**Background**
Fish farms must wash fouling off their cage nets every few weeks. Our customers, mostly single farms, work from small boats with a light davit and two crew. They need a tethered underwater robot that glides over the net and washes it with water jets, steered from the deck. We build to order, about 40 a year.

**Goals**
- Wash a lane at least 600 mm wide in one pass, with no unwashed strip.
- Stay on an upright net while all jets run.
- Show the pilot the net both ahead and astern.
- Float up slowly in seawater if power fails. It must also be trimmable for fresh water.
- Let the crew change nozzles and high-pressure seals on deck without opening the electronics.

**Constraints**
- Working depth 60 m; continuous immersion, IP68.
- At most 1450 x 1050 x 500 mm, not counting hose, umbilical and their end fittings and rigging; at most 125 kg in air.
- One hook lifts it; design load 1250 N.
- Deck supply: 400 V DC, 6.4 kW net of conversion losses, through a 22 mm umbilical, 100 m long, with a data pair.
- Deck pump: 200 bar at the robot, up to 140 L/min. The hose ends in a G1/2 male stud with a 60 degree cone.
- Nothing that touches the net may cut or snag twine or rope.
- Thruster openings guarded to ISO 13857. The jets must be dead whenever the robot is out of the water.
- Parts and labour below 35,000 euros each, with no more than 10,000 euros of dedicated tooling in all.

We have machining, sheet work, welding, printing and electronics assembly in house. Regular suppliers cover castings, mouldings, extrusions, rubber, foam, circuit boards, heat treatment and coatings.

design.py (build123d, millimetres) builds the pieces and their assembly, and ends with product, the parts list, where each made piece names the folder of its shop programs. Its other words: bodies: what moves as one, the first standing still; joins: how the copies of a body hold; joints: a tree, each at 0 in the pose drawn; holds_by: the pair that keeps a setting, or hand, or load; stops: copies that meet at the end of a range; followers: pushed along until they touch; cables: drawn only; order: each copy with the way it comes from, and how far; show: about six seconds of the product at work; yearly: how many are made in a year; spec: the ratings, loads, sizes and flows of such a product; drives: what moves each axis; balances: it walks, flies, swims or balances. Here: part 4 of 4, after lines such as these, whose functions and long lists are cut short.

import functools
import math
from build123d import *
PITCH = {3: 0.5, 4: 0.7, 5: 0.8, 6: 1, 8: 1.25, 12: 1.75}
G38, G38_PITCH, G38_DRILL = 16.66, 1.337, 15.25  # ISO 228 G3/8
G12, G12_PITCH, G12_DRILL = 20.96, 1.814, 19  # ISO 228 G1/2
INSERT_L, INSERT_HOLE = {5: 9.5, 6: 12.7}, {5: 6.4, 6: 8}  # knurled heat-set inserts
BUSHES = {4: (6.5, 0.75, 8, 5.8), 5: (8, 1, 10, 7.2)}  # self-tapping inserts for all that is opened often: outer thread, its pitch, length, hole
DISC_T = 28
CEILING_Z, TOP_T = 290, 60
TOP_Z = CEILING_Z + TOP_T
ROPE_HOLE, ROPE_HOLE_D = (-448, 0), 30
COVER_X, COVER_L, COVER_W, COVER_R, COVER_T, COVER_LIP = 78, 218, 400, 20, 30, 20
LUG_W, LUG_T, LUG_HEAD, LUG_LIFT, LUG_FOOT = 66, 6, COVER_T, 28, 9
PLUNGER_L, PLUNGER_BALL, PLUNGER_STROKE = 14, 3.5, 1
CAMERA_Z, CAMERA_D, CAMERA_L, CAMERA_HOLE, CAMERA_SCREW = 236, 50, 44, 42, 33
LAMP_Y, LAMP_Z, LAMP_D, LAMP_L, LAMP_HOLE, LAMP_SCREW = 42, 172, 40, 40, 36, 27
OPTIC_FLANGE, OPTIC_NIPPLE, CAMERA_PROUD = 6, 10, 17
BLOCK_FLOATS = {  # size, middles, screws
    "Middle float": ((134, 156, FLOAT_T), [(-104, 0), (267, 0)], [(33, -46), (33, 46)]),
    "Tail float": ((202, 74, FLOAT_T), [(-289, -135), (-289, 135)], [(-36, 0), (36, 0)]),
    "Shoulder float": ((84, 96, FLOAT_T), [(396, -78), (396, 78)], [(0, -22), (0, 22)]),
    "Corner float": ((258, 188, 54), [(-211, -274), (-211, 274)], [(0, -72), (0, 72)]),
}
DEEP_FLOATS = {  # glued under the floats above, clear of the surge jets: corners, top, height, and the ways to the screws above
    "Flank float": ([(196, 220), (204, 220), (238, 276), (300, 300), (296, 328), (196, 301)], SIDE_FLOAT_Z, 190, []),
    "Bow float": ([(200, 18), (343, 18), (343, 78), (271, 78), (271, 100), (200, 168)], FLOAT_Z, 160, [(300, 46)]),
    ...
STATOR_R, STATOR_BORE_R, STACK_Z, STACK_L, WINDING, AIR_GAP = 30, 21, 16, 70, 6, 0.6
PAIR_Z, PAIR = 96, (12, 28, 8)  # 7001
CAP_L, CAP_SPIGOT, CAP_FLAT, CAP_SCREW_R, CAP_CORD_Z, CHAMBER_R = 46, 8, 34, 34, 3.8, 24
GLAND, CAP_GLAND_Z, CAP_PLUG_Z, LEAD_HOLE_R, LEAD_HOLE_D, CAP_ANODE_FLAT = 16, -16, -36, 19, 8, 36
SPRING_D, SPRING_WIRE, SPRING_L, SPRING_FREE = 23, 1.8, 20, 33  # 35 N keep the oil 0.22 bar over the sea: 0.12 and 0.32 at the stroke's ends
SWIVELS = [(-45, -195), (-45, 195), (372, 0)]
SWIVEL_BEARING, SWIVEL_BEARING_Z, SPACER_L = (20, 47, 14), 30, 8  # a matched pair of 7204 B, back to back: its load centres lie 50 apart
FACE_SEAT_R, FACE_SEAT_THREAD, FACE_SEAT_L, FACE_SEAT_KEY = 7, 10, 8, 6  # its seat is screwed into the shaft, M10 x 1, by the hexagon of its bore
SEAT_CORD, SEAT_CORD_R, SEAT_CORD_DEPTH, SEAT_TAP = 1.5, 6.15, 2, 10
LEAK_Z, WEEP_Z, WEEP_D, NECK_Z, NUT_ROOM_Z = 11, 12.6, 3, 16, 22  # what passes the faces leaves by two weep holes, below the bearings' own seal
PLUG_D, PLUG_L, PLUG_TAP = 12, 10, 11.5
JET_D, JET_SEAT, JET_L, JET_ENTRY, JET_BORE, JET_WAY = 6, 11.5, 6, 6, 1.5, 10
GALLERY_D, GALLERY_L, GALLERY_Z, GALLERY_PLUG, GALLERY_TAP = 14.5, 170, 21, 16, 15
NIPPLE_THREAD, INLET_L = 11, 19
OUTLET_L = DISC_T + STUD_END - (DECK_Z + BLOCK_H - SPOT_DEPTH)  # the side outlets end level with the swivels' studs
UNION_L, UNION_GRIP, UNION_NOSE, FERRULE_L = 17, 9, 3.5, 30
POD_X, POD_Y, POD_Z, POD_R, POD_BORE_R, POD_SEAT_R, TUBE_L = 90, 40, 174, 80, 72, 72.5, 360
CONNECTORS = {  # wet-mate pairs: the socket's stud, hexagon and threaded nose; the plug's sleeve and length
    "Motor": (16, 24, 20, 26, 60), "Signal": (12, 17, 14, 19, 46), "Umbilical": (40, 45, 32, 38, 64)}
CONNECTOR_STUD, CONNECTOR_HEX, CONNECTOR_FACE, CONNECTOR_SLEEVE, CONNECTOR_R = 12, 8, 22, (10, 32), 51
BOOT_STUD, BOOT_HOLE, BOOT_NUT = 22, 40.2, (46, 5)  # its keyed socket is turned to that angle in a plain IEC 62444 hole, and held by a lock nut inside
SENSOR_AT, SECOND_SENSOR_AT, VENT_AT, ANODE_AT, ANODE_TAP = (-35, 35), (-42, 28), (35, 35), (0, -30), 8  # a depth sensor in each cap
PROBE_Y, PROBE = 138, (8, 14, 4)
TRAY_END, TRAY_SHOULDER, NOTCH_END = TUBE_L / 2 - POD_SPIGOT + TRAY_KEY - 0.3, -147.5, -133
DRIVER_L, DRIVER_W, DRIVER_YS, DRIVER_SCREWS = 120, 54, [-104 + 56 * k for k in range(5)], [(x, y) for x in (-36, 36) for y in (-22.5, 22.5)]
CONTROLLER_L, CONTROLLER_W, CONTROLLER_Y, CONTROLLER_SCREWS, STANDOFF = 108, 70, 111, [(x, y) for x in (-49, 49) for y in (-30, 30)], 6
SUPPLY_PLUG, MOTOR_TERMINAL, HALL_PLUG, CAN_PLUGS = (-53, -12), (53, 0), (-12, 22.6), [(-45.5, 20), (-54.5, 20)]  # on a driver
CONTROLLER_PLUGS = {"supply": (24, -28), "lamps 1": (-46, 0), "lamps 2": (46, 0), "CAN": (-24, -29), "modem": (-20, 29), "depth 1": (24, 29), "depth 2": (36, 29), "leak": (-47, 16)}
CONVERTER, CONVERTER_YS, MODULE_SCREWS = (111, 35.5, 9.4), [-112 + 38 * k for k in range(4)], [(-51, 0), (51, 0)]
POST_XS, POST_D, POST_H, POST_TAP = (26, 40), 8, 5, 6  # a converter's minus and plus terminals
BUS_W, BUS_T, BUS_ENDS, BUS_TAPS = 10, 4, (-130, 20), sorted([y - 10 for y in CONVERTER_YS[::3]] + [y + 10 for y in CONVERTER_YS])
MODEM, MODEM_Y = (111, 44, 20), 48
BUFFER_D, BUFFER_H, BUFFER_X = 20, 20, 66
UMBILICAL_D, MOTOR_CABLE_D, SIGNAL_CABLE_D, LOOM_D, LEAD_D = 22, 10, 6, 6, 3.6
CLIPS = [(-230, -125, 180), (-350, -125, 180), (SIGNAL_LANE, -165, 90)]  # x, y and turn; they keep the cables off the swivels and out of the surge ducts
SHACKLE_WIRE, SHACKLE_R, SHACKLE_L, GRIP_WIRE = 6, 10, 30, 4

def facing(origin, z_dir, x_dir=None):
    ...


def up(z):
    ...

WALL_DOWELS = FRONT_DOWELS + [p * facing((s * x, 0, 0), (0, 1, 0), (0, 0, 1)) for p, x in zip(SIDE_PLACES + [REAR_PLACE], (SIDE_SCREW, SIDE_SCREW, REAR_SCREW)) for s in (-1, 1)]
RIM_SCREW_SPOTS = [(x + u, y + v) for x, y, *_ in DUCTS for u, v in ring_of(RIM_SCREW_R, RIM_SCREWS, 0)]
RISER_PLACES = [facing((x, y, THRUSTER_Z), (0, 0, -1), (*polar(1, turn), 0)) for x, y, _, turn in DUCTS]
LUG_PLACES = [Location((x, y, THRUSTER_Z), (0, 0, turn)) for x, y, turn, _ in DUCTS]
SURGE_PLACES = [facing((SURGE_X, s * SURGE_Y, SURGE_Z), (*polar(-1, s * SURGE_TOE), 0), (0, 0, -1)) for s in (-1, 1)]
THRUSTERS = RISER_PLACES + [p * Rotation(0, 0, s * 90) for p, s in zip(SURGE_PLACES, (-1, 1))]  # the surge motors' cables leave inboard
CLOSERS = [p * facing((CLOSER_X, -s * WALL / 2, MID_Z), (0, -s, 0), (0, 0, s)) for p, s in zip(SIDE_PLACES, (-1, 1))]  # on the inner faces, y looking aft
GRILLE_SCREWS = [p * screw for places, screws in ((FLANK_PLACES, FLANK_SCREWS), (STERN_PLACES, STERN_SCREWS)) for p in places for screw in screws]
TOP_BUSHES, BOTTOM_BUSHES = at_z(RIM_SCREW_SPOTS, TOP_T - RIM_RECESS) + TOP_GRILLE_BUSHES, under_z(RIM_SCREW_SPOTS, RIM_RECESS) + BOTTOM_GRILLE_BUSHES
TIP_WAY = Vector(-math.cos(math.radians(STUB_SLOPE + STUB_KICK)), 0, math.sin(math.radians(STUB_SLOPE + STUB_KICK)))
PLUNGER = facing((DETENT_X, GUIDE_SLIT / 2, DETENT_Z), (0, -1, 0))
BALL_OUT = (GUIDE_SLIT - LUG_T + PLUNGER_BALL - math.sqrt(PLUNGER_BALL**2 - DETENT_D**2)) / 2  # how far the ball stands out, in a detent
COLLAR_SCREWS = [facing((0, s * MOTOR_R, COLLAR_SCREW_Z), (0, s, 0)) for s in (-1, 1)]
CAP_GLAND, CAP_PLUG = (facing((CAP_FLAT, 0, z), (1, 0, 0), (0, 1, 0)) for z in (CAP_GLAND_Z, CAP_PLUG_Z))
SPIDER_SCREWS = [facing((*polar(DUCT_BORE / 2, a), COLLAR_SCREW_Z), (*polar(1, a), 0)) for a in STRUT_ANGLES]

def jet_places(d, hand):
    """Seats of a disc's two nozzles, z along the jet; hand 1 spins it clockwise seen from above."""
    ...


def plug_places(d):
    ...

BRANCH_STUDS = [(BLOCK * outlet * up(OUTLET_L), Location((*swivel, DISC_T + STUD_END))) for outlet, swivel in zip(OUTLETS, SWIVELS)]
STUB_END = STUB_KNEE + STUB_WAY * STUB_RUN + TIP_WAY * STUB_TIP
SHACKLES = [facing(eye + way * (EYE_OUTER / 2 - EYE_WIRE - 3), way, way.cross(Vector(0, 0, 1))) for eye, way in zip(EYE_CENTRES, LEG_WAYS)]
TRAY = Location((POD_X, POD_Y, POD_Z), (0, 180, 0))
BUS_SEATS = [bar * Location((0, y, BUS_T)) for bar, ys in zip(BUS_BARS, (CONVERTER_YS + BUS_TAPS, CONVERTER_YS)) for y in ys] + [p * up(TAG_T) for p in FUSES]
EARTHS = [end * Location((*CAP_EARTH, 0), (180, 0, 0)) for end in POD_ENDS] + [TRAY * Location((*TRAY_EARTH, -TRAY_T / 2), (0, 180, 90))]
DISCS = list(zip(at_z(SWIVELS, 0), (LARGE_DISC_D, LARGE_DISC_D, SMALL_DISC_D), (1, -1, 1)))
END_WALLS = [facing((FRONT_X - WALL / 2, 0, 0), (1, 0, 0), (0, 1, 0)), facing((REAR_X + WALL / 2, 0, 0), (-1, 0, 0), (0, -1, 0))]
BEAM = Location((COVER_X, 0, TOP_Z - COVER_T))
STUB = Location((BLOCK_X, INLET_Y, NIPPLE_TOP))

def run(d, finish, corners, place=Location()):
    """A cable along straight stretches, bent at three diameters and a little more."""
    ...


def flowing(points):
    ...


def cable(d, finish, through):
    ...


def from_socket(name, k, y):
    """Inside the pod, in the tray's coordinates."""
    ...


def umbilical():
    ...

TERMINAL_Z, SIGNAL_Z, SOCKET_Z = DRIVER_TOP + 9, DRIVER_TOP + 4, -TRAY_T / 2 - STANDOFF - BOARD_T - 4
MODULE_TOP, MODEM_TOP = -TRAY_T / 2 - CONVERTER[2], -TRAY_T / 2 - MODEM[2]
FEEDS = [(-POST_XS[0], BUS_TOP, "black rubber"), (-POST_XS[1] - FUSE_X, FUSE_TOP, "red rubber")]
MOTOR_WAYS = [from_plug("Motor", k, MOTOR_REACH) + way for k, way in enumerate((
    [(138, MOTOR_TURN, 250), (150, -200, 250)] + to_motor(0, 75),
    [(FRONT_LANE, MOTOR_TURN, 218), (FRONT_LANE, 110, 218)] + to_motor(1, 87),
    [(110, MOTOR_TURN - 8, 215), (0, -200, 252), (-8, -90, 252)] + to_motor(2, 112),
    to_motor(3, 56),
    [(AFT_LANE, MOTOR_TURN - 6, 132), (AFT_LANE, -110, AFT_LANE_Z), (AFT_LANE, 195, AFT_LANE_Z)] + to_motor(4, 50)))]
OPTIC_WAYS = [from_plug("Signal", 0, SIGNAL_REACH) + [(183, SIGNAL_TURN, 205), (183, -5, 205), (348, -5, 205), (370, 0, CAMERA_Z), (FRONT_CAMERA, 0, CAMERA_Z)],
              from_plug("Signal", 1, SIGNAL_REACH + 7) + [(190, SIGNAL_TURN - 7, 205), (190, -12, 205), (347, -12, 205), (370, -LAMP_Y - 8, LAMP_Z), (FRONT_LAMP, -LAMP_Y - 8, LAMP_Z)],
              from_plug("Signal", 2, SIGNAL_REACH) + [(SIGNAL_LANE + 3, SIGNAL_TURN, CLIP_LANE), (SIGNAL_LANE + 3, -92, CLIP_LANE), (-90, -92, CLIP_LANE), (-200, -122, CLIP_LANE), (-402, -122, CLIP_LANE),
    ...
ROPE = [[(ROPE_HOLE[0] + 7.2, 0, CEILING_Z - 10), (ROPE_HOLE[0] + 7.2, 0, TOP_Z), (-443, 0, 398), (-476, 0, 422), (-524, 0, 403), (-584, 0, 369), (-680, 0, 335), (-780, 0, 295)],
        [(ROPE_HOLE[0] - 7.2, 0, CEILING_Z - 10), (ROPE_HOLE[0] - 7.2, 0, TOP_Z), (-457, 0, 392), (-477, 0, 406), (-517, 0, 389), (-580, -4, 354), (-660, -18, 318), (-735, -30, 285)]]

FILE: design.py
def product_cables():
    notch = NOTCH_END - 8
    out = [umbilical()] + [cable(14, "white cloth", flowing(strand)) for strand in ROPE]
    out.append(cable(26, "white cloth", flowing([(ROPE_HOLE[0], y, CEILING_Z - 13.5) for y in (-26, 26)])))
    out += [run(MOTOR_CABLE_D, "black rubber", way) for way in MOTOR_WAYS] + [run(SIGNAL_CABLE_D, "black rubber", way) for way in OPTIC_WAYS]
    out += [run(LOOM_D, "red rubber", [(CAP_FLAT - 2, 0, CAP_GLAND_Z), (LEAD_HOLE_R, 0, CAP_GLAND_Z), (LEAD_HOLE_R, 0, CAP_SPIGOT), (STATOR_BORE_R + 1.5, 0, STACK_Z - WINDING + 1)], p) for p in THRUSTERS]
    driver = lambda spot, y, z: (spot[0], y + spot[1], z)
    plug = lambda name, z: (-CONTROLLER_PLUGS[name][0], CONTROLLER_Y + CONTROLLER_PLUGS[name][1], z)
    for k, (motor, y) in enumerate(zip((3, 2, 4, 1, 0), DRIVER_YS)):
        lane = 22 - 7 * k
        out.append(run(LOOM_D, "blue rubber", from_socket("Motor", motor, -162) + [(lane, -140, 54), (lane, y, 54), driver(MOTOR_TERMINAL, y, 40), driver(MOTOR_TERMINAL, y, TERMINAL_Z)], TRAY))
        out.append(run(2, "blue rubber", from_socket("Motor", motor, -162) + [(lane, -140, 59), (lane, y - 8, 59), driver(HALL_PLUG, y, 44), driver(HALL_PLUG, y, SIGNAL_Z)], TRAY))
        for pole, (x, z, finish) in enumerate(FEEDS):
            lane, high, pin = -8 - 4 * k, 37 + 5 * pole, y + SUPPLY_PLUG[1] + 7.2 * pole - 3.6
            out.append(run(LEAD_D, finish, [(x, BUS_TAPS[k], z), (max(x, -POST_XS[1] - 5), BUS_TAPS[k], -8 - high), (lane, notch - 5 * pole, -8 - high), (lane, notch - 5 * pole, high),
                                                        (lane, pin, high), (SUPPLY_PLUG[0], pin, high), (SUPPLY_PLUG[0], pin, TERMINAL_Z)], TRAY))
    out += [run(4, "yellow rubber", from_socket("Umbilical", 0, -160) + [(14, notch, -36), (38, y, -36), (38, y, MODULE_TOP)], TRAY) for y in CONVERTER_YS]
    out += [run(3, "grey rubber", from_socket(name, k, -160) + [(x, notch, -56), (x, MODEM_Y, -56), (x, MODEM_Y, MODEM_TOP)], TRAY) for name, k, x in (("Umbilical", 0, 0), ("Signal", 2, 8), ("Signal", 0, -8))]
    out += [run(4, "white rubber", from_socket("Signal", k, -166) + [(s * 20, notch, -60), (s * 20, MODEM_Y, -60), plug(name, -42), plug(name, SOCKET_Z)], TRAY) for k, s, name in ((3, 1, "lamps 1"), (1, -1, "lamps 2"))]
    barrel = lambda k, reach: (TRAY.inverse() * EARTHS[k] * Location((reach, 0, 2))).position
    out += [run(2.4, "#9bc422 rubber", way, TRAY) for way in (
        from_socket("Umbilical", 0, -166) + [(-16, -164, -22), barrel(0, 32), barrel(0, 9)],
        [barrel(0, 9), barrel(0, 28), (-8, -158, -44), (40, -108, -28), barrel(2, 32), barrel(2, 9)],
        [barrel(2, 9), barrel(2, 26), (56, -100, -30), (52, 160, -30), (-48, 160, -20), (-40, 166, -44), barrel(1, 32) - (0, 14, 0), barrel(1, 32), barrel(1, 9)])]
    out += [run(3, finish, [(x, BUS_TAPS[5], z), (x, BUS_TAPS[5], -48), plug("supply", -48), plug("supply", SOCKET_Z)], TRAY) for x, z, finish in FEEDS]
    modem_x, can_x = plug("modem", 0)[0], plug("CAN", 0)[0]
    out += [run(3, "grey rubber", way, TRAY) for way in (
        [*[(-SECOND_SENSOR_AT[0], y, -SECOND_SENSOR_AT[1]) for y in (8 - TUBE_L / 2, -152)], (30, -125, -52), (30, 90, -52), plug("depth 2", -48), plug("depth 2", SOCKET_Z)],
        [plug("modem", SOCKET_Z), plug("modem", -42), (modem_x, MODEM_Y, -42), (modem_x, MODEM_Y, MODEM_TOP)],
        [(SENSOR_AT[0], TUBE_L / 2 - 8, -SENSOR_AT[1]), (SENSOR_AT[0], 154, -SENSOR_AT[1]), (30, 154, -50), (30, 125, -50), plug("depth 1", -44), plug("depth 1", SOCKET_Z)],
        [(0, PROBE_Y, POD_BORE_R - PROBE[2]), (0, PROBE_Y, 52), (0, 169, 52), (20, 169, -32), (46, 150, -32), plug("leak", -32), plug("leak", SOCKET_Z)],
        [plug("CAN", SOCKET_Z), plug("CAN", -31), (can_x, notch, -31), (can_x, notch, 33), driver(CAN_PLUGS[0], DRIVER_YS[0], 33), driver(CAN_PLUGS[0], DRIVER_YS[0], SIGNAL_Z)],
        *[[driver(CAN_PLUGS[1], a, SIGNAL_Z), driver(CAN_PLUGS[1], a, 32), driver(CAN_PLUGS[0], b, 32), driver(CAN_PLUGS[0], b, SIGNAL_Z)] for a, b in zip(DRIVER_YS, DRIVER_YS[1:])])]
    return out


# ---- Lists for the product
def of(name, index=0, count=1):
    """The copies of a piece that belong to unit number index."""
    return [f"{name}-{index * count + k + 1}" for k in range(count)]


def put(copies, way=None, travel=None, **more):
    return {"put": copies, **({"from": [round(v, 4) for v in way], "travel": travel} if way is not None else {}), **more}


def group(name, steps, way=None, travel=None):
    return [{"group": name, "steps": steps}, put(["@" + name], way, travel)]


def way_of(place):
    return place.z_axis.direction


def thread(male, d, start, end, pitch=None):
    start, end = ([0, 0, p] if isinstance(p, (int, float)) else [round(v, 2) for v in p] for p in (start, end))
    return {"male": male, "d": d, "pitch": pitch or PITCH[d], "from": start, "to": end}


def made(folder, material, finish, **more):
    return {"folder": folder, "material": material, "finish": finish, **more}


def bought(name, material, finish, grams, *threads, **more):
    return {"bought": name, "material": material, "finish": finish, "grams": grams, **({"threads": list(threads)} if threads else {}), **more}


def stainless(name, finish="stainless steel"):
    return {"bought": name, "material": "stainless steel 316", "finish": finish}


def bearing(name, kind, grams, material="bearing steel 100Cr6", finish="steel"):
    return {f"{name} {ring}": bought(kind, material, finish, grams * share) for ring, share in (("inner", 0.35), ("outer", 0.65))}


def bush(size, grams):
    d, pitch, length, _ = BUSHES[size]
    return bought(f"self-tapping threaded insert M{size}, {d} x {length}, stainless A4", A4, STEEL, grams, thread(True, d, 0, -length, -pitch), thread(False, size, 0, -length))


def hose_threads(index):
    return [thread(False, G38, (p * up(-UNION_GRIP)).position, p.position, G38_PITCH) for p in BRANCH_STUDS[index]]


def nipple_threads(d, pitch, length):
    return thread(True, d, 0, -NIPPLE_THREAD, pitch), thread(True, d, length - NIPPLE_THREAD, length, pitch)


def connector(name, kind, socket_grams, plug_grams, length=CONNECTOR_STUD):
    stud, _, nose, *_ = CONNECTORS[name]
    return {f"{name} socket": bought(f"wet-mate bulkhead socket M{stud} x 1.5 with O-ring, keyed, potted and water-blocked, {kind}, 300 m", A4, STEEL, socket_grams,
                                     thread(True, stud, 0, -length, 1.5), thread(True, nose, CONNECTOR_HEX, CONNECTOR_FACE, 1.5)),
            f"{name} plug": bought(f"wet-mate plug with locking sleeve, keyed, moulded on its cable, {kind}, 300 m", "polyurethane and acetal", BLACK, plug_grams,
                                   thread(False, nose, CONNECTOR_SLEEVE[0], CONNECTOR_FACE, 1.5))}


UP, DOWN, AFT, LEFT, RIGHT = (Vector(v) for v in ((0, 0, 1), (0, 0, -1), (-1, 0, 0), (0, 1, 0), (0, -1, 0)))
PROPELLERS = [f"{('Right', 'Left')[k % 2]} propeller-{k // 2 + 1}" for k in range(5)]
DUCT_COPIES = of("Vertical duct", 0, 3) + of("Horizontal duct", 0, 2)
DUCT_BLOCKS = list(zip(of("Duct lug", 0, 6) + of("Duct foot", 0, 2), (0, 1, 2, 0, 1, 2, 3, 4)))  # each with the number of its thruster
DISC_COPIES, BAR_COPIES = ([f"{name} {kind}-1" for name in ("Right", "Left", "Small")] for kind in ("disc", "spray bar"))
THRUSTER_NAMES = ["front right thruster", "front left thruster", "rear thruster", "right surge thruster", "left surge thruster"]
DISC_NAMES = ["right disc", "left disc", "small disc"]
INSERTS = [of("Duct insert", k, 2) for k in range(6)] + [of("Duct insert", k, 4) for k in (3, 4)]


def bush_steps(plate, places, way):
    """The M4 inserts of a plate: those of its three rims, then those of the grilles, each from its own side."""
    copies, rims = of("Guard insert", plate, len(places)), len(RIM_SCREW_SPOTS)
    return [put(copies[:rims], way, 20), *[put([copy], way_of(p), 45) for copy, p in zip(copies[rims:], places[rims:])]]


def thruster_steps(k):
    fore, side, across = way_of(THRUSTERS[k]), way_of(THRUSTERS[k] * CAP_GLAND), way_of(THRUSTERS[k] * COLLAR_SCREWS[1])
    rings = lambda name, index: of(name + " inner", index) + of(name + " outer", index)
    motor = [put(of("Motor housing", k)), put(of("Stator", k), -fore, 110),
             *group(f"rotor {k + 1}", [put(of("Motor shaft", k)), put(of("Rotor", k), -fore, 100)], -fore, 200),
             put(rings("Thrust bearing", 2 * k), fore, 100), put(rings("Thrust bearing", 2 * k + 1), fore, 100), put(of("Shaft nut", k), fore, 90), put(of("Seal head", k), fore, 80),
             *group(f"nose {k + 1}", [put(of("Motor nose", k)), put(of("Nose O-ring", k), -fore, 15), put(of("Seal seat", k) + of("Seal cup", k), -fore, 40)], fore, 90),
             put(of("Nose screw", k, 4), fore, 45), put(rings("Wet bearing", k), fore, 55), put(rings("Tail bearing", k), -fore, 20),
             *group(f"rear cap {k + 1}", [put(of("Motor cap", k)), put(of("Cap O-ring", k), fore, 15), put(of("Gland", k), side, 20), put(of("Small anode", k), across, 12)], -fore, 30),
             put(of("Diaphragm", k), -fore, 20), put(of("Oil piston", k), -fore, 20), put(of("Piston spring", k), -fore, 30), put(of("Motor dome", k), -fore, 30), put(of("Dome screw", k, 4), -fore, 70),
             put(of("Port plug", k), side, 20), put(of("Drive collar", k), fore, 55), put(of("Drive pin", k), side, 30)]
    duct = [put([DUCT_COPIES[k]])]
    for j, (block, owner) in enumerate(DUCT_BLOCKS):
        if owner == k:
            duct += [put([block], LUG_PLACES[k].x_axis.direction if k < 3 else DOWN, 20), put(INSERTS[j], UP if j < 3 else DOWN, 16)]
    screws = of("Spider screw", k, 4) if k < 3 else of("Long spider screw", k - 3, 4)
    return [*group(f"motor {k + 1}", motor), put(of("Motor spider", k), fore, 110),
            put(of("Collar screw", 2 * k), -across, 75), put(of("Collar screw", 2 * k + 1), across, 75),
            put([PROPELLERS[k]], fore, 70), put(of("Hub O-ring", k), fore, 25), put(of("Spinner", k), fore, 35), put(of("Spinner washer", k), fore, 20), put(of("Spinner screw", k), fore, 40),
            *group(f"duct {k + 1}", duct, fore, 300), *[put([screw], way_of((RISER_PLACES + SURGE_PLACES)[k] * p), 25) for screw, p in zip(screws, SPIDER_SCREWS)]]


def swivel_steps(k):
    rings = lambda index: of("Swivel bearing inner", index) + of("Swivel bearing outer", index)
    housing = [put(of("Swivel housing", k)), put(of("Bearing seal", k), UP, 70)]
    seat = [put(of("Pressure seat", k)), put(of("Seat O-ring", k), UP, 12)]
    carrier = [put(of("Seal carrier", k)), put(of("Disc O-ring", k), DOWN, 12), put(of("Cartridge O-ring", k), UP, 12), put(of("Pressure seal", k), UP, 12)]
    return [put(of("Water shaft", k)), put(rings(2 * k + 1), DOWN, 70), put(of("Bearing spacer", k) + of("Outer spacer", k), DOWN, 55),
            put(rings(2 * k), DOWN, 50), put(of("Bearing nut", k), DOWN, 35), *group(f"swivel housing {k + 1}", housing, DOWN, 80),
            *group(f"seal seat {k + 1}", seat, DOWN, 30), *group(f"seal carrier {k + 1}", carrier, DOWN, 20), put(of("Carrier screw", k, 2), DOWN, 20),
            *group(f"swivel cover {k + 1}", [put(of("Swivel cover", k)), put(of("Sea seal", k), UP, 12), put(of("Swivel O-ring", k), DOWN, 12)], UP, 65),
            put(of("Swivel screw", k, 4), UP, 25), put(of("Swivel bridge", k), UP, 95), put(of("Bridge nut", k), UP, 35)]


def disc_steps(k):
    place, d, hand = DISCS[k]
    bar = [put([BAR_COPIES[k]]), *[put(of("Channel plug", 2 * k + j), way_of(p), 20) for j, p in enumerate(plug_places(d))]]
    return [put([DISC_COPIES[k]]), *group(f"spray bar {k + 1}", bar, UP, 30),
            *[put(of("Nozzle", 2 * k + j), way_of(p), 30) for j, p in enumerate(jet_places(d, hand))]]


def pod_steps():
    """Tray and gland cap are wired on the bench and slide in together; the sensor cap is plugged in at the other end, and goes on last."""
    earth = lambda k, way: [put(of("Earth tag", k), way, 35), put(of("Earth screw", k), way, 40)]
    close = lambda k, way: [put(of("Pod washer", k, 4), way, 10), put(of("Pod screw", k, 4), way, 35)]
    gland_cap = [put(["Gland cap-1"]), put(of("Pod O-ring", 0, 2), LEFT, 30), put(["Umbilical socket-1", "Depth sensor-2"] + of("Motor socket", 0, 5) + of("Signal socket", 0, 4), RIGHT, 25),
                 put(["Socket nut-1"], LEFT, 35), *earth(0, LEFT)]
    sensor_cap = [put(["Sensor cap-1"]), put(of("Pod O-ring", 1, 2), RIGHT, 30), put(["Depth sensor-1", "Anode-1"], LEFT, 30), *earth(1, RIGHT)]
    tray = [put(["Pod tray-1"]), put(of("Thermal pad", 0, 5), DOWN, 10), put(of("Driver board", 0, 5), DOWN, 20), put(of("Driver screw", 0, 20), DOWN, 20),
            put(of("Bus converter", 0, 4) + ["Tether modem-1"], UP, 25), put(of("Module screw", 0, 10), UP, 30), put(of("Bus bar", 0, 2), UP, 20),
            put(of("Driver fuse", 0, 5) + ["Controller fuse-1"], UP, 20), put(of("Bus screw", 0, len(BUS_SEATS)), UP, 20),
            put(of("Standoff", 0, 4), UP, 15), put(["Controller board-1"], UP, 20), put(of("Controller screw", 0, 4), UP, 15), *earth(2, UP),
            put(["Heat strip-1"], AFT, 10), put(["Heat strip-2"], -AFT, 10), *group("gland cap", gland_cap, RIGHT, 40), put(["Tray screw-1"], AFT, 25), put(["Tray screw-2"], -AFT, 25)]
    return [put(["Pod tube-1"]), *group("tray", tray, RIGHT, 350), *close(0, RIGHT), put(["Leak probe-1"], path=[[0, 0, 5], [0, 60, 0]]),
            *group("sensor cap", sensor_cap, LEFT, 40), *close(1, LEFT), put(["Relief valve-1"], LEFT, 20),
            put(of("Pod saddle", 0, 2), DOWN, 100), put(of("Pod clamp", 0, 2), UP, 100), put(of("Clamp screw", 0, 4), UP, 45), put(of("Rubber mount", 0, 4), DOWN, 25)]


def top_plate_steps():
    beam = [put(["Lifting beam-1"]), put(["Lifting lug-1"], LEFT, 245), put(["Lug guide-1"], -AFT, 25), put(of("Guide screw", 0, 2), -AFT, 45), put(["Plunger body-1", "Plunger ball-1"], LEFT, 25)]
    stand = [put(["Hose stand-1"]), put(["Stand insert-1"], DOWN, 15), put(["Handle-2"], DOWN, 30), put(["Stand screw-1"], DOWN, 35)]
    return [put(["Top plate-1"]), *bush_steps(0, TOP_BUSHES, UP), put(of("Plate insert", 0, 4), UP, 35), *group("lifting beam", beam, DOWN, 70), put(of("Beam screw", 0, 2), DOWN, 45),
            put(["Handle-1"], UP, 30), *group("hose stand", stand, UP, 30), put(of("Handle screw", 0, 4), UP, 45), put(of("Handle washer", 0, 4), DOWN, 50), put(of("Handle nut", 0, 4), DOWN, 50),
            put([copy for name in ("Side float", *BLOCK_FLOATS) for copy in of(name, 0, 2)], DOWN, 50), put(of("Float washer", 0, 20), DOWN, 10),
            put(of("Side float screw", 0, 4) + of("Float screw", 0, 12) + of("Corner float screw", 0, 4), DOWN, 130),
            put([copy for name in DEEP_FLOATS for copy in of(name, 0, 1 if name == "Keel float" else 2)], DOWN, 20)]


def wall_steps(wall, dowels, end=None):
    steps = [put([wall]), *[put(of("Cross dowel", k, 2), way_of(WALL_DOWELS[k]), 25) for k in dowels]]
    if end is not None:
        out = way_of(END_WALLS[end])
        steps += [put(of("Camera", end) + of("Camera dome", end), -out, 45), *[put(of("Lamp", k) + of("Lamp lens", k), -out, 30) for k in (2 * end, 2 * end + 1)], put(of("Optic screw", end, 6), out, 35)]
    return group(wall.lower()[:-2] + " " + wall[-1], steps, UP, 260)


def assembly_order():
    feet, washers = of("Foot screw", 0, 18), of("Frame washer", 0, 28)
    steps = [put(["Bottom plate-1"]), *bush_steps(1, BOTTOM_BUSHES, DOWN), put(of("Plate insert", 0, 12)[4:], UP, 15)]
    steps += [put(of("Deck float", 0, 2), UP, 20), put(of("Float washer", 7, 4), UP, 10), put(of("Deck float screw", 0, 4), UP, 50)]
    for k in range(3):
        steps += group(f"swivel {k + 1}", swivel_steps(k), UP, 70) + [put(of("Deck screw", k, 4), DOWN, 45)]
    block = [put(["Valve block-1"]), put(["Gallery plug-1"], LEFT, 20), put(["Inlet nipple-1"] + of("Outlet nipple", 0, 2), UP, 20), put(["Outlet nipple-3"], -AFT, 20)]
    steps += group("valve block", block, UP, 80) + [put(feet[:4], DOWN, 50)]
    steps += [put([hose], UP, 140) for hose in ("Front hose-1", "Right hose-1", "Left hose-1", "Hose stub-1")]
    steps += group("pod", pod_steps(), UP, 160) + [put(of("Deck screw", 3, 4), DOWN, 45)]
    steps += [put(["Front hoop-1"], UP, 150), put(of("Hoop bolt", 0, 4), DOWN, 80), put(of("Hoop washer", 0, 4), UP, 30), put(of("Hoop nut", 0, 4), UP, 30)]
    for k in range(5):
        steps += group(THRUSTER_NAMES[k], thruster_steps(k), UP, 280)
    steps += [put(feet[4:], DOWN, 50), put(of("Pillar", 0, 2), UP, 60), put(of("Pillar screw", 0, 2), DOWN, 50), put(of("Small anode", 0, 7)[5:], -AFT, 12)]
    steps += wall_steps("Front upright-1", range(4), 0) + wall_steps("Side upright-1", (4, 5)) + wall_steps("Side upright-2", (6, 7)) + wall_steps("Rear upright-1", (8, 9), 1)
    steps += [put(washers[16:26], DOWN, 15), put(of("Bottom screw", 0, 10), DOWN, 65), put(["Umbilical plug-1"], RIGHT, 20), put(of("Motor plug", 0, 5) + of("Signal plug", 0, 4), path=[[0, -58, 0], [0, 0, 240]])]
    for k, place in enumerate(CLOSERS):
        steps += [put(of("Closing strip", k), way_of(place), 20), put(of("Closing screw", k, 3), way_of(place), 35)]
    for name, back in (("Cable clip", 14), ("Clip screw", 28)):  # the cables are laid in from above, and the clips go round them
        steps += [put(of(name, 0, 5)[:len(CLIPS)], UP, 14), put(of(name, 0, 5)[len(CLIPS):], path=[[-back, 0, 0], [0, 0, 220]])]
    steps += [put(of("Trim weight", 0, 4), UP, 15), put(of("Trim screw", 0, 8), UP, 35)]
    steps += group("top plate", top_plate_steps(), UP, 300) + [put(washers[:16], UP, 15), put(of("Top screw", 0, 10) + of("Duct screw", 0, 6), UP, 100)]
    for k, grille in enumerate(of("Flank grille", 0, 2) + of("Stern grille", 0, 2)):
        screws = GRILLE_SCREWS[6 * k:6 * k + 6]
        steps += [put([grille], way_of(screws[2]), 45), *[put(of("Grille screw", 3 * k + j, 2), way_of(screws[2 * j]), 40) for j in range(3)]]
    steps += group("inspection cover", [put(["Inspection cover-1"]), put(of("Cover float", 0, 4), DOWN, 20), put(of("Float washer", 0, 28)[20:], DOWN, 10), put(of("Cover float screw", 0, 8), DOWN, 80)], UP, 110)
    steps += [put(of("Cover screw", 0, 6), UP, 50)]
    for half, way in enumerate((UP, DOWN)):
        steps += [put(of(("Duct mesh", "Intake mesh")[half], 0, 3), way, 20), put(of("Mesh rim", half, 3), way, 20), put(of("Rim screw", half, 24), way, 25)]
    steps += [put(["Tail fender-1"], AFT, 20), put(washers[26:], AFT, 45), put(of("Fender screw", 0, 2), AFT, 85)]
    steps += [put(of("Closing collar", 0, 2), UP, 20), put(of("Closing screw", 0, 14)[6:], UP, 35)]
    steps += [put(["Hose coupling-1"], TIP_WAY, 40), put(["Hose strap-1"], in_place="tied"), put(of("Eye bolt", 0, 2), UP, 25)]
    for k, place in enumerate(SHACKLES):
        steps += [put(of("Shackle", k), way_of(place), 45), put(of("Shackle pin", k), place.x_axis.direction, 35)]
    steps += [put(["Cable grip-1"], in_place="threaded")]
    for k in range(3):
        steps += group(DISC_NAMES[k], disc_steps(k), DOWN, 40) + [put(of("Disc screw", k, 3), DOWN, 50)]
    return steps


def product_joins():
    joins = [["Hose strap-1", "Hose stand-1", "tie"], ["Hose strap-1", "Hose stub-1", "tie"]]  # closed by hook and loop
    joins += [[insert, block, "press"] for inserts, (block, _) in zip(INSERTS, DUCT_BLOCKS) for insert in inserts] + [["Stand insert-1", "Hose stand-1", "press"]]
    joins += [[block, DUCT_COPIES[k], "glue"] for block, k in DUCT_BLOCKS]
    joins += [["Hose coupling-1", "Hose stub-1", "crimp"], ["Leak probe-1", "Pod tube-1", "glue"], ["Keel float-1", "Middle float-1", "glue"]]
    for k in range(2):
        joins += [[*of("Pod clamp", k), "Pod tube-1", "clamp"], [*of("Flank float", k), *of("Side float", k), "glue"], [*of("Bow float", k), "Middle float-2", "glue"],
                  [*of("Stern float", k), *of("Tail float", k), "glue"], [*of("Cheek float", k), *of("Shoulder float", k), "glue"],
                  [*of("Heat strip", k), "Pod tray-1", "glue"], [*of("Shackle", k), "Cable grip-1", "linked"], [*of("Shackle pin", k), *of("Eye bolt", k), "linked"]]
    for k in range(5):
        joins += [[*of(a, k), *of(b, k), "glue"] for a, b in (("Stator", "Motor housing"), ("Rotor", "Motor shaft"), ("Wet bearing outer", "Motor nose"))]
        joins += [[*of("Tail bearing inner", k), *of("Motor shaft", k), "press"]]
        joins += [[*of("Wet bearing inner", k), *of("Motor shaft", k), "press"]]  # a push fit by hand; its own balls keep it in place
        joins += [[*of(a, k), *of(b, k), "press"] for a, b in (("Seal cup", "Motor nose"), ("Seal head", "Motor shaft"))]  # held by their squeezed rubber and the seal's spring
        joins += [[ring, *of(seat, k), "press"] for name, seat in (("Thrust bearing inner", "Motor shaft"), ("Thrust bearing outer", "Motor housing")) for ring in of(name, k, 2)]
    for k in range(3):
        joins += [[ring, *of(seat, k), "press"] for name, seat in (("Swivel bearing inner", "Water shaft"), ("Swivel bearing outer", "Swivel housing")) for ring in of(name, k, 2)]
    return joins


WHITE, BLACK, ANODISED, STEEL, FOAM = "#dedccb plastic", "black plastic", "black anodised", "stainless steel", "#3f3b2a plastic"
ALLOY, POM, A4 = "aluminium 6061-T6", "acetal (POM)", "stainless steel 316"
MOTOR = "frameless brushless motor 60 x 70, bore 16, 48 V 1100 W, 2000 rpm, 0.18 N m/A: 3.5 N m at 20 A, 5.5 N m at 31 A, Hall sensors"
PLUNGER_NAME = "ball plunger M6 x 14, slot, stainless, 7 to 14 N"
CAMERA, LAMP = "subsea HD network camera, 170 degrees, 12 V 4 W, 100 m", "subsea LED lamp 48 V 25 W with its driver, 100 m"
SIDE_HOSE = "two elbows, 202 mm between their centres"
SEAT = "mechanical seal seat 10 x 21 x 7, silicon carbide in an NBR cup"
ROTOR_PARTS = [("Motor shaft", 1), ("Rotor", 1), ("Thrust bearing inner", 2), ("Tail bearing inner", 1), ("Wet bearing inner", 1), ("Shaft nut", 1), ("Seal head", 1), ("Drive pin", 1),
               ("Drive collar", 1), ("Hub O-ring", 1), ("Spinner", 1), ("Spinner washer", 1), ("Spinner screw", 1)]
DISC_PARTS = [("Swivel housing", 1), ("Swivel cover", 1), ("Swivel screw", 4), ("Swivel bearing outer", 2), ("Outer spacer", 1), ("Pressure seal", 1), ("Bearing seal", 1), ("Sea seal", 1),
              ("Seal carrier", 1), ("Carrier screw", 2), ("Cartridge O-ring", 1), ("Swivel O-ring", 1), ("Disc O-ring", 1), ("Disc screw", 3), ("Nozzle", 2), ("Channel plug", 2)]
O_RING = {"material": "rubber NBR", "finish": "black rubber"}

product = {
    "name": "Gliding net-cleaning robot",
    "yearly": 40,
    "pieces": {
        "Top plate": made("top_plate", "PP", WHITE),
        "Bottom plate": made("bottom_plate", "PP", WHITE),
        "Inspection cover": made("inspection_cover", "PP", WHITE),
        "Front upright": made("front_upright", "PP", WHITE),
        "Side upright": made("side_upright", "PP", WHITE),
        "Rear upright": made("rear_upright", "PP", WHITE),
        "Flank grille": made("flank_grille", "aluminium 5052-H32", ANODISED),
        "Stern grille": made("stern_grille", "aluminium 5052-H32", ANODISED),
        "Closing strip": made("closing_strip", "PP", WHITE),
        "Closing collar": made("closing_collar", "PP", WHITE),
        "Duct mesh": made("duct_mesh", A4, STEEL),
        "Intake mesh": made("intake_mesh", A4, STEEL),
        "Mesh rim": made("mesh_rim", POM, BLACK),
        "Front hoop": made("front_hoop", "HDPE", BLACK),
        "Tail fender": made("tail_fender", "HDPE", BLACK),
        "Handle": made("handle", ALLOY, ANODISED),
        "Hose stand": made("hose_stand", "PA12", BLACK),
        "Pillar": made("pillar", ALLOY, ANODISED),
        "Lifting beam": made("lifting_beam", A4, STEEL),
        "Lifting lug": made("lifting_lug", A4, STEEL),
        "Lug guide": made("lug_guide", POM, BLACK),
        "Trim weight": made("trim_weight", A4, STEEL),
        "Side float": made("side_float", "foam", FOAM),  # rigid closed-cell PVC foam
        "Flank float": made("flank_float", "foam", FOAM),
        "Bow float": made("bow_float", "foam", FOAM),
        "Cheek float": made("cheek_float", "foam", FOAM),
        "Stern float": made("stern_float", "foam", FOAM),
        "Keel float": made("keel_float", "foam", FOAM),
        "Deck float": made("deck_float", "foam", FOAM),
        "Middle float": made("middle_float", "foam", "#8a7440 plastic"),
        "Tail float": made("tail_float", "foam", FOAM),
        "Shoulder float": made("shoulder_float", "foam", FOAM),
        "Cover float": made("cover_float", "foam", FOAM),
        "Corner float": made("corner_float", "foam", FOAM),
        "Vertical duct": made("vertical_duct", "PVC", BLACK),
        "Duct lug": made("duct_lug", "PVC", BLACK),
        "Horizontal duct": made("horizontal_duct", "PVC", BLACK),
        "Duct foot": made("duct_foot", "PVC", BLACK),
        "Motor spider": made("motor_spider", POM, BLACK),
        "Right propeller": made("right_propeller", "PA12", BLACK),
        "Left propeller": made("left_propeller", "PA12", BLACK),
        "Spinner": made("spinner", POM, BLACK),
        "Motor housing": made("motor_housing", ALLOY, ANODISED),
        "Motor nose": made("motor_nose", ALLOY, ANODISED),
        "Motor cap": made("motor_cap", ALLOY, ANODISED),
        "Motor dome": made("motor_dome", POM, BLACK),
        "Oil piston": made("oil_piston", POM, "grey plastic"),
        "Motor shaft": made("motor_shaft", A4, STEEL),
        "Drive collar": made("drive_collar", A4, STEEL),
        "Swivel bridge": made("swivel_bridge", A4, STEEL),
        "Water shaft": made("water_shaft", A4, STEEL),
        "Bearing spacer": made("bearing_spacer", A4, STEEL),
        "Outer spacer": made("outer_spacer", A4, STEEL),
        "Swivel housing": made("swivel_housing", A4, STEEL),
        "Swivel cover": made("swivel_cover", A4, STEEL),
        "Seal carrier": made("seal_carrier", A4, STEEL),
        "Right disc": made("right_disc", POM, "white plastic"),
        "Left disc": made("left_disc", POM, "white plastic"),
        "Small disc": made("small_disc", POM, "white plastic"),
        "Right spray bar": made("right_spray_bar", A4, STEEL),
        "Left spray bar": made("left_spray_bar", A4, STEEL),
        "Small spray bar": made("small_spray_bar", A4, STEEL),
        "Valve block": made("valve_block", A4, STEEL),
        "Pod tube": made("pod_tube", ALLOY, ANODISED),
        "Gland cap": made("gland_cap", ALLOY, ANODISED),
        "Sensor cap": made("sensor_cap", ALLOY, ANODISED),
        "Pod tray": made("pod_tray", ALLOY, "aluminium"),
        "Bus bar": made("bus_bar", "copper", "tin"),
        "Pod saddle": made("pod_saddle", POM, BLACK),
        "Pod clamp": made("pod_clamp", POM, BLACK),
        "Driver board": made("driver_board", "FR4", "green"),
        "Controller board": made("controller_board", "FR4", "green"),
        # Screws in metal threads and both nuts of each swivel go in with medium thread locker, those that carry earth or current with contact grease; screws in plastics hold by friction
        **{name: stainless(size) for name, size in {
            "Cover screw": "ISO4762 M5x35", "Top screw": "ISO4762 M6x80", "Bottom screw": "ISO4762 M6x50", "Rim screw": "ISO10642 M4x16", "Hoop bolt": "ISO10642 M8x70", "Hoop washer": "ISO7089 M8",
            "Hoop nut": "ISO7040 M8", "Fender screw": "ISO4762 M6x40", "Pillar screw": "ISO10642 M8x40", "Beam screw": "ISO4762 M6x40", "Float screw": "ISO4762 M6x120",
            "Grille screw": "ISO7380 M4x12", "Corner float screw": "ISO4762 M6x70", "Cover float screw": "ISO4762 M6x70", "Frame washer": "ISO7089 M6", "Optic screw": "ISO7380 M4x25",
            "Duct screw": "ISO4762 M6x60", "Foot screw": "ISO10642 M6x40", "Nose screw": "ISO4762 M4x16", "Dome screw": "ISO4762 M4x60", "Collar screw": "ISO10642 M6x16",
            "Drive pin": "ISO2338 4x24", "Deck screw": "ISO10642 M6x35", "Bridge nut": "ISO4035 M20x1.5", "Swivel screw": "ISO4762 M5x16", "Disc screw": "ISO10642 M8x35",
            "Spider screw": "ISO7380 M5x16", "Long spider screw": "ISO7380 M5x25", "Pod screw": "ISO4762 M4x25", "Driver screw": "ISO4762 M3x8", "Module screw": "ISO4762 M3x10", "Controller screw": "ISO4762 M3x6", "Clamp screw": "ISO4762 M6x35",
            "Earth screw": "ISO4762 M4x6", "Clip screw": "ISO4762 M4x12", "Trim screw": "ISO4762 M5x30", "Handle nut": "ISO7040 M6", "Stand screw": "ISO10642 M5x16", "Guide screw": "ISO4762 M4x35",
            "Tray screw": "ISO10642 M4x16", "Bus screw": "ISO4762 M4x8", "Side float screw": "ISO4762 M6x90", "Deck float screw": "ISO4762 M6x40", "Carrier screw": "ISO10642 M4x12",
            "Closing screw": "ISO7380 M4x16"}.items()},
        "Handle screw": stainless("ISO10642 M6x35", "blackened steel"),
        "Handle washer": bought("wide washer ISO 7093 for M6, 18 x 1.6, stainless A4", A4, STEEL, 2.8),
        "Pod washer": bought("serrated lock washer DIN 6798 A for M4, stainless A4", A4, STEEL, 0.15),
        "Stand insert": bought("knurled heat-set insert M5, 7.1 x 9.5, for a 6.4 hole, stainless A4", A4, STEEL, 1, thread(False, 5, 0, -INSERT_L[5])),
        "Duct insert": bought("knurled heat-set insert M6, 8.7 x 12.7, for an 8 hole, stainless A4", A4, STEEL, 2.3, thread(False, 6, 0, -INSERT_L[6])),
        "Guard insert": bush(4, 1.1),
        "Plate insert": bush(5, 2.1),
        "Plunger body": bought(PLUNGER_NAME, A4, STEEL, 2.3, thread(True, 6, -PLUNGER_L, 0)),
        "Plunger ball": bought(PLUNGER_NAME, "stainless steel 440C", STEEL, 0.18),
        "Nose O-ring": {"bought": "ORING 33x2", **O_RING},
        "Cap O-ring": {"bought": "ORING 58x2", **O_RING},
        "Swivel O-ring": {"bought": "ORING 45x2", **O_RING},
        "Disc O-ring": {"bought": "ORING 11x2", **O_RING, "material": "rubber NBR 90 Shore A"},  # hard, for it seals the water's full pressure against the gap round the spigot
        "Pod O-ring": {"bought": "ORING 140x3", **O_RING},
        "Hub O-ring": {"bought": "ORING 10x3", **O_RING},
        "Cartridge O-ring": {"bought": "ORING 9x2", **O_RING},
        "Seat O-ring": {"bought": "ORING 10x1.5", **O_RING},
        "Cross dowel": bought("cross dowel barrel nut M6, 10 x 20, slotted, stainless A4", A4, STEEL, 10.5, thread(False, 6, (-5, 0, 0), (5, 0, 0))),
        "Float washer": bought("nylon spacer washer M6, 30 x 4", "PA6", BLACK, 3),
        "Spinner washer": bought("thick washer DIN 7349 for M5, 15 x 2, stainless A4", A4, STEEL, 2.5),
        "Cable clip": bought("nylon P-clip 12.5 mm for an M4 screw", "PA6", BLACK, 1.2),
        "Hose strap": bought("hook-and-loop strap 25 mm", "fabric", "black cloth", 3, flexible=True),
        "Camera": bought(CAMERA, ALLOY, ANODISED, 190, *[thread(False, 4, (s * CAMERA_SCREW, 0, 0), (s * CAMERA_SCREW, 0, -OPTIC_FLANGE)) for s in (-1, 1)]),
        "Camera dome": bought(CAMERA, "glass", "clear", 25),
        "Lamp": bought(LAMP, ALLOY, ANODISED, 120, *[thread(False, 4, (s * LAMP_SCREW, 0, 0), (s * LAMP_SCREW, 0, -OPTIC_FLANGE)) for s in (-1, 1)]),
        "Lamp lens": bought(LAMP, "glass", "clear", 20),
        "Stator": bought(MOTOR, "laminated silicon steel and copper", "copper", 780),
        "Rotor": bought(MOTOR, "steel with neodymium magnets", "nickel", 590),
        "Diaphragm": bought("rolling diaphragm, bore 48, piston 42, flange 58, stroke 8 each way, NBR on fabric", "rubber NBR", "black rubber", 4),
        "Piston spring": bought(f"compression spring {SPRING_WIRE} x {SPRING_D}, free length {SPRING_FREE}, 3.5 active coils, ground ends, 2.7 N/mm, stainless A4", A4, STEEL, 7),
        **bearing("Thrust bearing", "angular-contact ball bearing 7001, 12 x 28 x 8", 22),
        **bearing("Tail bearing", "deep-groove ball bearing 6000, 10 x 26 x 8", 19),
        **bearing("Wet bearing", "ceramic ball bearing 6800, 10 x 19 x 5", 4, "zirconia ceramic", "white"),
        **bearing("Swivel bearing", "stainless angular-contact ball bearing 7204 B, 20 x 47 x 14, matched for light preload", 108, "stainless steel 440C"),
        "Seal head": bought("mechanical seal head 10 mm, NBR bellows, sprung carbon face", A4, STEEL, 9),
        "Seal seat": bought(SEAT, "silicon carbide ceramic", "grey", 3.5),
        "Seal cup": bought(SEAT, "rubber NBR", "black rubber", 0.9),
        "Gland": bought("potted cable penetrator M16 x 1.5 with O-ring, cable 10 mm, each core water-blocked, 300 m", A4, STEEL, 30, thread(True, GLAND, 0, -8, 1.5)),
        **connector("Motor", "3 x 30 A and 5 signal contacts", 75, 30),
        **connector("Signal", "8 contacts, 5 A", 35, 12),
        **connector("Umbilical", "2 x 25 A at 600 V, earth and a data pair", 340, 95, BOOT_STUD),
        "Socket nut": bought("bulkhead lock nut M40x1.5, 46 across flats, stainless A4", A4, STEEL, 24, thread(False, CONNECTORS["Umbilical"][0], 0, BOOT_NUT[1], 1.5)),
        "Port plug": bought("screw plug M10x1 with captive NBR seal, stainless A4", A4, STEEL, 7, thread(True, 10, 0, -8, 1)),
        "Gallery plug": bought("screw plug M16x1.5 with captive NBR seal, stainless A4, 400 bar", A4, STEEL, 26, thread(True, GALLERY_PLUG, 0, -12, 1.5)),
        "Shaft nut": bought("self-locking thin nut M12x1, all metal, stainless A4", A4, STEEL, 8, thread(False, 12, 0, 6, 1)),
        "Spinner screw": bought("self-locking socket screw M5x12 with nylon patch, stainless A4", A4, STEEL, 3.3, thread(True, 5, 0, -12)),
        "Channel plug": bought("socket pipe plug M12x1 with thread sealant, stainless A4, 400 bar", A4, STEEL, 7.5, thread(True, PLUG_D, 0, -PLUG_L, 1)),
        "Bearing nut": bought("bearing lock nut KM4, M20x1, stainless", A4, STEEL, 19, thread(False, 20, 0, -6, 1)),
        "Pressure seal": bought("rotary-union face seal cartridge 8 x 14 x 9, flange 22 with drive pin, balanced, sprung tungsten carbide face, 300 bar at 3000 rpm", A4, STEEL, 10),

        "Pressure seat": bought("rotary-union screw-in seal seat M10x1, lapped silicon carbide face in a stainless holder, 6 mm hexagon bore", A4, STEEL, 5,
                                thread(True, FACE_SEAT_THREAD, NECK_Z + SEAT_CORD_DEPTH, NECK_Z + FACE_SEAT_L, 1)),
        "Bearing seal": bought("rotary slipper seal 15 x 19.9 x 2.2, filled PTFE on an NBR O-ring", "rubber NBR", "dark grey rubber", 0.5),  # PTFE ring and O-ring as one
        "Sea seal": bought("single-acting rotary slipper seal 25 x 32.5 x 3.2, filled PTFE on an NBR O-ring, venting outward", "rubber NBR", "dark grey rubber", 1.6),
        "Nozzle": bought("socket-head jet nozzle M6 with thread sealant, ceramic orifice 1.5 mm, 300 bar", A4, STEEL, 2, thread(True, JET_D, 0, -JET_L)),
        "Inlet nipple": bought("double nipple G1/2 with captive seal and 60 degree cone seat, stainless, 315 bar", A4, STEEL, 75, *nipple_threads(G12, G12_PITCH, INLET_L)),
        "Outlet nipple": bought("long double nipple G3/8 with captive seal and 60 degree cone seat, stainless, 400 bar", A4, STEEL, 125, *nipple_threads(G38, G38_PITCH, OUTLET_L)),
        **{f"{name} hose": bought(f"high-pressure hose assembly DN10, G3/8 cone swivels, {ends}, 330 bar", "rubber with wire braid", "black rubber", grams, *hose_threads(k), flexible=True)
           for k, (name, ends, grams) in enumerate((("Right", SIDE_HOSE, 300), ("Left", SIDE_HOSE, 300), ("Front", "one straight and one elbow, 485 mm to the elbow's centre", 390)))},
        "Hose stub": bought("high-pressure hose DN12, bend radius 90, with a straight G1/2 cone swivel and a spiral guard, 275 bar", "rubber with wire braid", "#16171a rubber", 450,
                            thread(False, G12, -UNION_GRIP, 0, G12_PITCH), flexible=True),
        "Hose coupling": bought("crimp hose fitting DN12 with G1/2 swivel nut and 60 degree cone nose, stainless, 275 bar", A4, STEEL, 92, thread(False, G12, 46, 56, G12_PITCH)),
        "Depth sensor": bought("depth sensor 10 bar, I2C, 3.3 V, M10x1 bulkhead with O-ring", A4, STEEL, 25, thread(True, 10, 0, -22, 1)),
        "Relief valve": bought("enclosure pressure relief valve M10x1 with O-ring, opens outward at 1 bar, with a manual vent", A4, STEEL, 22, thread(True, 10, 0, -12, 1)),
        "Anode": bought("zinc button anode 44 mm with M5 stud", "zinc", "grey", 115, thread(True, 5, 0, -6.5)),
        "Small anode": bought("zinc button anode 22 mm with M4 stud", "zinc", "grey", 25, thread(True, 4, 0, -5)),
        "Thermal pad": bought("thermal gap pad 80 x 54 x 0.5, 3 W/mK, die-cut", "silicone", "grey rubber", 5),
        "Heat strip": bought("slide-in thermal gap strip 280 x 12 x 1.5, 3 W/mK, foil-faced, self-adhesive", "silicone", "grey rubber", 13),
        "Earth tag": bought("bare crimp ring terminal M4, 1.5-2.5 mm2", "copper, tinned", "tin", 0.7),
        "Leak probe": bought("sponge-tip leak probe on a self-adhesive pad, with two-pin lead", "ABS", "blue plastic", 1),
        "Bus converter": bought("isolated bus converter 400 V to 50 V, 35 A 1750 W, current-sharing, chassis mount, fused", "aluminium", "aluminium", 145,
                                *[thread(False, 4, (x, 0, CONVERTER[2] + POST_H), (x, 0, CONVERTER[2] + POST_H - POST_TAP)) for x in POST_XS]),
        **{f"{name} fuse": bought(f"bolt-on fuse holder with M4 feed tab and lead, MINI blade fuse 58 V {amps} A, breaks 1000 A", "PA6", BLACK, 7) for name, amps in (("Driver", 30), ("Controller", 5))},
        "Tether modem": bought("tether modem with three-port network switch and serial bridge, 12 V 5 W", "aluminium", "dark grey paint", 110),
        "Standoff": bought("brass board spacer M3, 6 high, with stud", "brass", "brass", 1.3, thread(True, 3, 0, -6), thread(False, 3, STANDOFF, 1)),
        "Rubber mount": bought("rubber buffer mount 20 x 20 M6, stud 18 mm and tapped hole, stainless plates", "neoprene bonded to stainless steel", BLACK, 20, thread(True, 6, BUFFER_H, BUFFER_H + 18), thread(False, 6, 0, 6)),
        "Eye bolt": bought("eye bolt DIN580 M8, 140 kg, stainless A4", A4, STEEL, 47, thread(True, 8, 0, -13)),
        "Shackle": bought("long D shackle 6 mm, stainless A4", A4, STEEL, 30, thread(False, 6, (-SHACKLE_R - 3.5, 0, 0), (3.5 - SHACKLE_R, 0, 0))),
        "Shackle pin": bought("shackle screw pin 6 x 27, stainless A4", A4, STEEL, 10, thread(True, 6, -20, -27)),
        "Cable grip": bought("double-eye braided wire-rope cable grip 20 to 25 mm, stainless", "stainless wire rope", STEEL, 190),
    },
    "bodies": {
        "frame": ["Bottom plate-1"],
        **{name + " rotor": [PROPELLERS[k]] + [c for part, n in ROTOR_PARTS for c in of(part, k, n)] for k, name in enumerate(THRUSTER_NAMES)},
        **{name + " rotor": [DISC_COPIES[k], BAR_COPIES[k]] + [c for part, n in DISC_PARTS for c in of(part, k, n)] for k, name in enumerate(DISC_NAMES)},
        "lug": ["Lifting lug-1"],
        "detent ball": ["Plunger ball-1"],
    },
    "joins": product_joins(),
    "joints": [
        *[{"name": name, "type": "hinge", "on": "frame", "moves": name + " rotor", "at": list((p * up(PAIR_Z)).position), "axis": [round(v, 6) for v in way_of(p)]} for name, p in zip(THRUSTER_NAMES, THRUSTERS)],
        *[{"name": name, "type": "hinge", "on": "frame", "moves": name + " rotor", "at": [x, y, DISC_T + SWIVEL_BEARING_Z], "axis": [0, 0, 1], "holds_by": "load"} for name, (x, y) in zip(DISC_NAMES, SWIVELS)],
        {"name": "lifting lug", "type": "slide", "on": "frame", "moves": "lug", "at": [COVER_X, 0, TOP_Z], "axis": [0, 0, 1], "range": [0, LUG_LIFT], "holds_by": ["Plunger ball-1", "Lifting lug-1"]},
        {"name": "detent", "type": "slide", "on": "frame", "moves": "detent ball", "at": list((BEAM * PLUNGER).position), "axis": [0, 1, 0], "range": [BALL_OUT - PLUNGER_STROKE, BALL_OUT]},
    ],
    "followers": [{"joint": "detent", "between": ["Plunger ball-1", "Lifting lug-1"], "toward": -1}],
    "stops": [{"joint": "lifting lug", "at": at, "between": ["Lifting lug-1", "Lifting beam-1"]} for at in (0, LUG_LIFT)],
    # The propeller takes the rated torque at 1620 rpm; the driver's 31 A in the phases end it at 5.5 N m and 2000 rpm.
    # Behind its meshes or grille it then gives about 160 N and 250 N; the blades are sized for the 400 N of an open nozzle.
    # The discs have no drive: two jets of 64 N turn each, with 9 N m on a large one and 4.4 N m on the small one, and the water's drag limits their speed.
    "drives": [{"joint": name, "by": of("Stator", k) + of("Rotor", k), "rated": 3.5, "peak": 5.5, "speed": 12000, "brake": False} for k, name in enumerate(THRUSTER_NAMES)],
    "balances": True,
    # 400 V DC, 17 A: deck supply, through its stop button's contactor and insulation monitor, down the yellow umbilical to its plug; yellow cores from the socket to the four bus converters.
    # The stop button unloads the deck's pump too. From each of the two depth sensors, zeroed on deck, and the inertial unit's attitude the controller works out how deep the highest disc rim lies:
    # the pump is enabled only while both give more than 0.3 m and agree within 0.1 m. Without attitude both must read 1 m, for no rim is 0.7 m from a sensor. The thrusters are locked until a sensor is under water.
    # Earth: the umbilical's green and yellow core to a screw of its own in the gland cap, on to one in the tray and one in the sensor cap; eight screws on bared seats with serrated washers bond the tube.
    # 50 V, 140 A: two bus bars join the four converters' outputs. Every red lead starts at a fuse that is bolted on the plus bar: 30 A for each driver's 2.5 mm2 pair (J1, 15 A rated, 29 A peak),
    # 5 A for the controller's 1 mm2 pair (J1, 3 A). The controller shares the thrust out within 128 A in all. Each board has its own fuse as well, and a relief valve vents the pod.
    # 12 V, 1.2 A: the controller's converter, for the modem and, through it, both cameras. 3.3 V: a regulator on each board.
    # Each motor (3 x 2.5 mm2, 20 A rated, 31 A peak, 25 A rms in a core at most) and its Hall sensors: its driver's J2 to J4 and J5, blue looms to the pod's socket, plug and black 10 mm cable to the motor's penetrator, red leads to the windings.
    # Lamps: the controller's J2 and J3, one switch and one cable for each pair. Depth sensors: J6 and J8, each on a bus of its own. Leak probe, at the bottom of the tube: J7.
    # Drivers: CAN from J4 to their J6, and on from J7. Every node has an 8 MHz crystal; 120 ohm end the bus on the controller and on the last driver, whose SW1 alone is closed.
    # Data: the umbilical's pair to the modem, which serves cameras and controller (J5). Lost data or a leak zeroes the thrust.
    # The leads of depth sensor and sensor cap's earth lie in a slack loop, so that they are joined with the cap held off.
    "cables": product_cables(),
    # Discs, nozzles, face seals and the vertical propellers are changed from below; the surge propellers, the trim weights and the plugs are reached by taking off a grille.
    # For the rest the top plate is the lid: once the closing collars are off, it lifts off with its floats, the umbilical's plug and the hose stub slip through their holes, and every drive stays screwed to the bottom plate.
    # Each motor is filled with oil and plugged while its piston is held flush, and each swivel is packed with grease; neither is listed, and the piston stands on its oil without a joint
    # A motor's joint faces are masked from anodising, so that cap, housing and nose share its anode.
    # All hose unions are tightened on the open deck. The stub is flexible from its ferrule on: a pull bears on the rounded mouth of its hole, and reaches the nipple end on.
    "order": assembly_order(),
    "show": [
        {"move": {name: 720 * (-1) ** k for k, name in enumerate(THRUSTER_NAMES[:3])}, "seconds": 1.5},
        {"light": True, "seconds": 0.5},
        {"move": {**{name: 2880 * (-1) ** k for k, name in enumerate(THRUSTER_NAMES)}, **{name: -1440 * hand for name, (_, _, hand) in zip(DISC_NAMES, DISCS)}}, "seconds": 4, "steady": True},
    ],
    "spec": {
        "grams": 125000, "volts": 400, "watts": 6400, "ip": 68, "mates": [["Hose coupling-1", "G1/2"]],
        "flows": [{"of": "water", "bar": 200, "in": list((STUB * facing(STUB_END, TIP_WAY) * up(40)).position), "out": list((p * jet_places(d, hand)[0] * up(-1.5)).position), "bore": JET_BORE} for p, d, hand in DISCS],
        "loads": [{"on": "Lifting lug-1", "newtons": 1250, "way": [0, 0, 1]}, *[{"on": PROPELLERS[k], "newtons": 400, "way": [round(v, 4) for v in way_of(THRUSTERS[k])]} for k in (0, 3)]],
    },
}
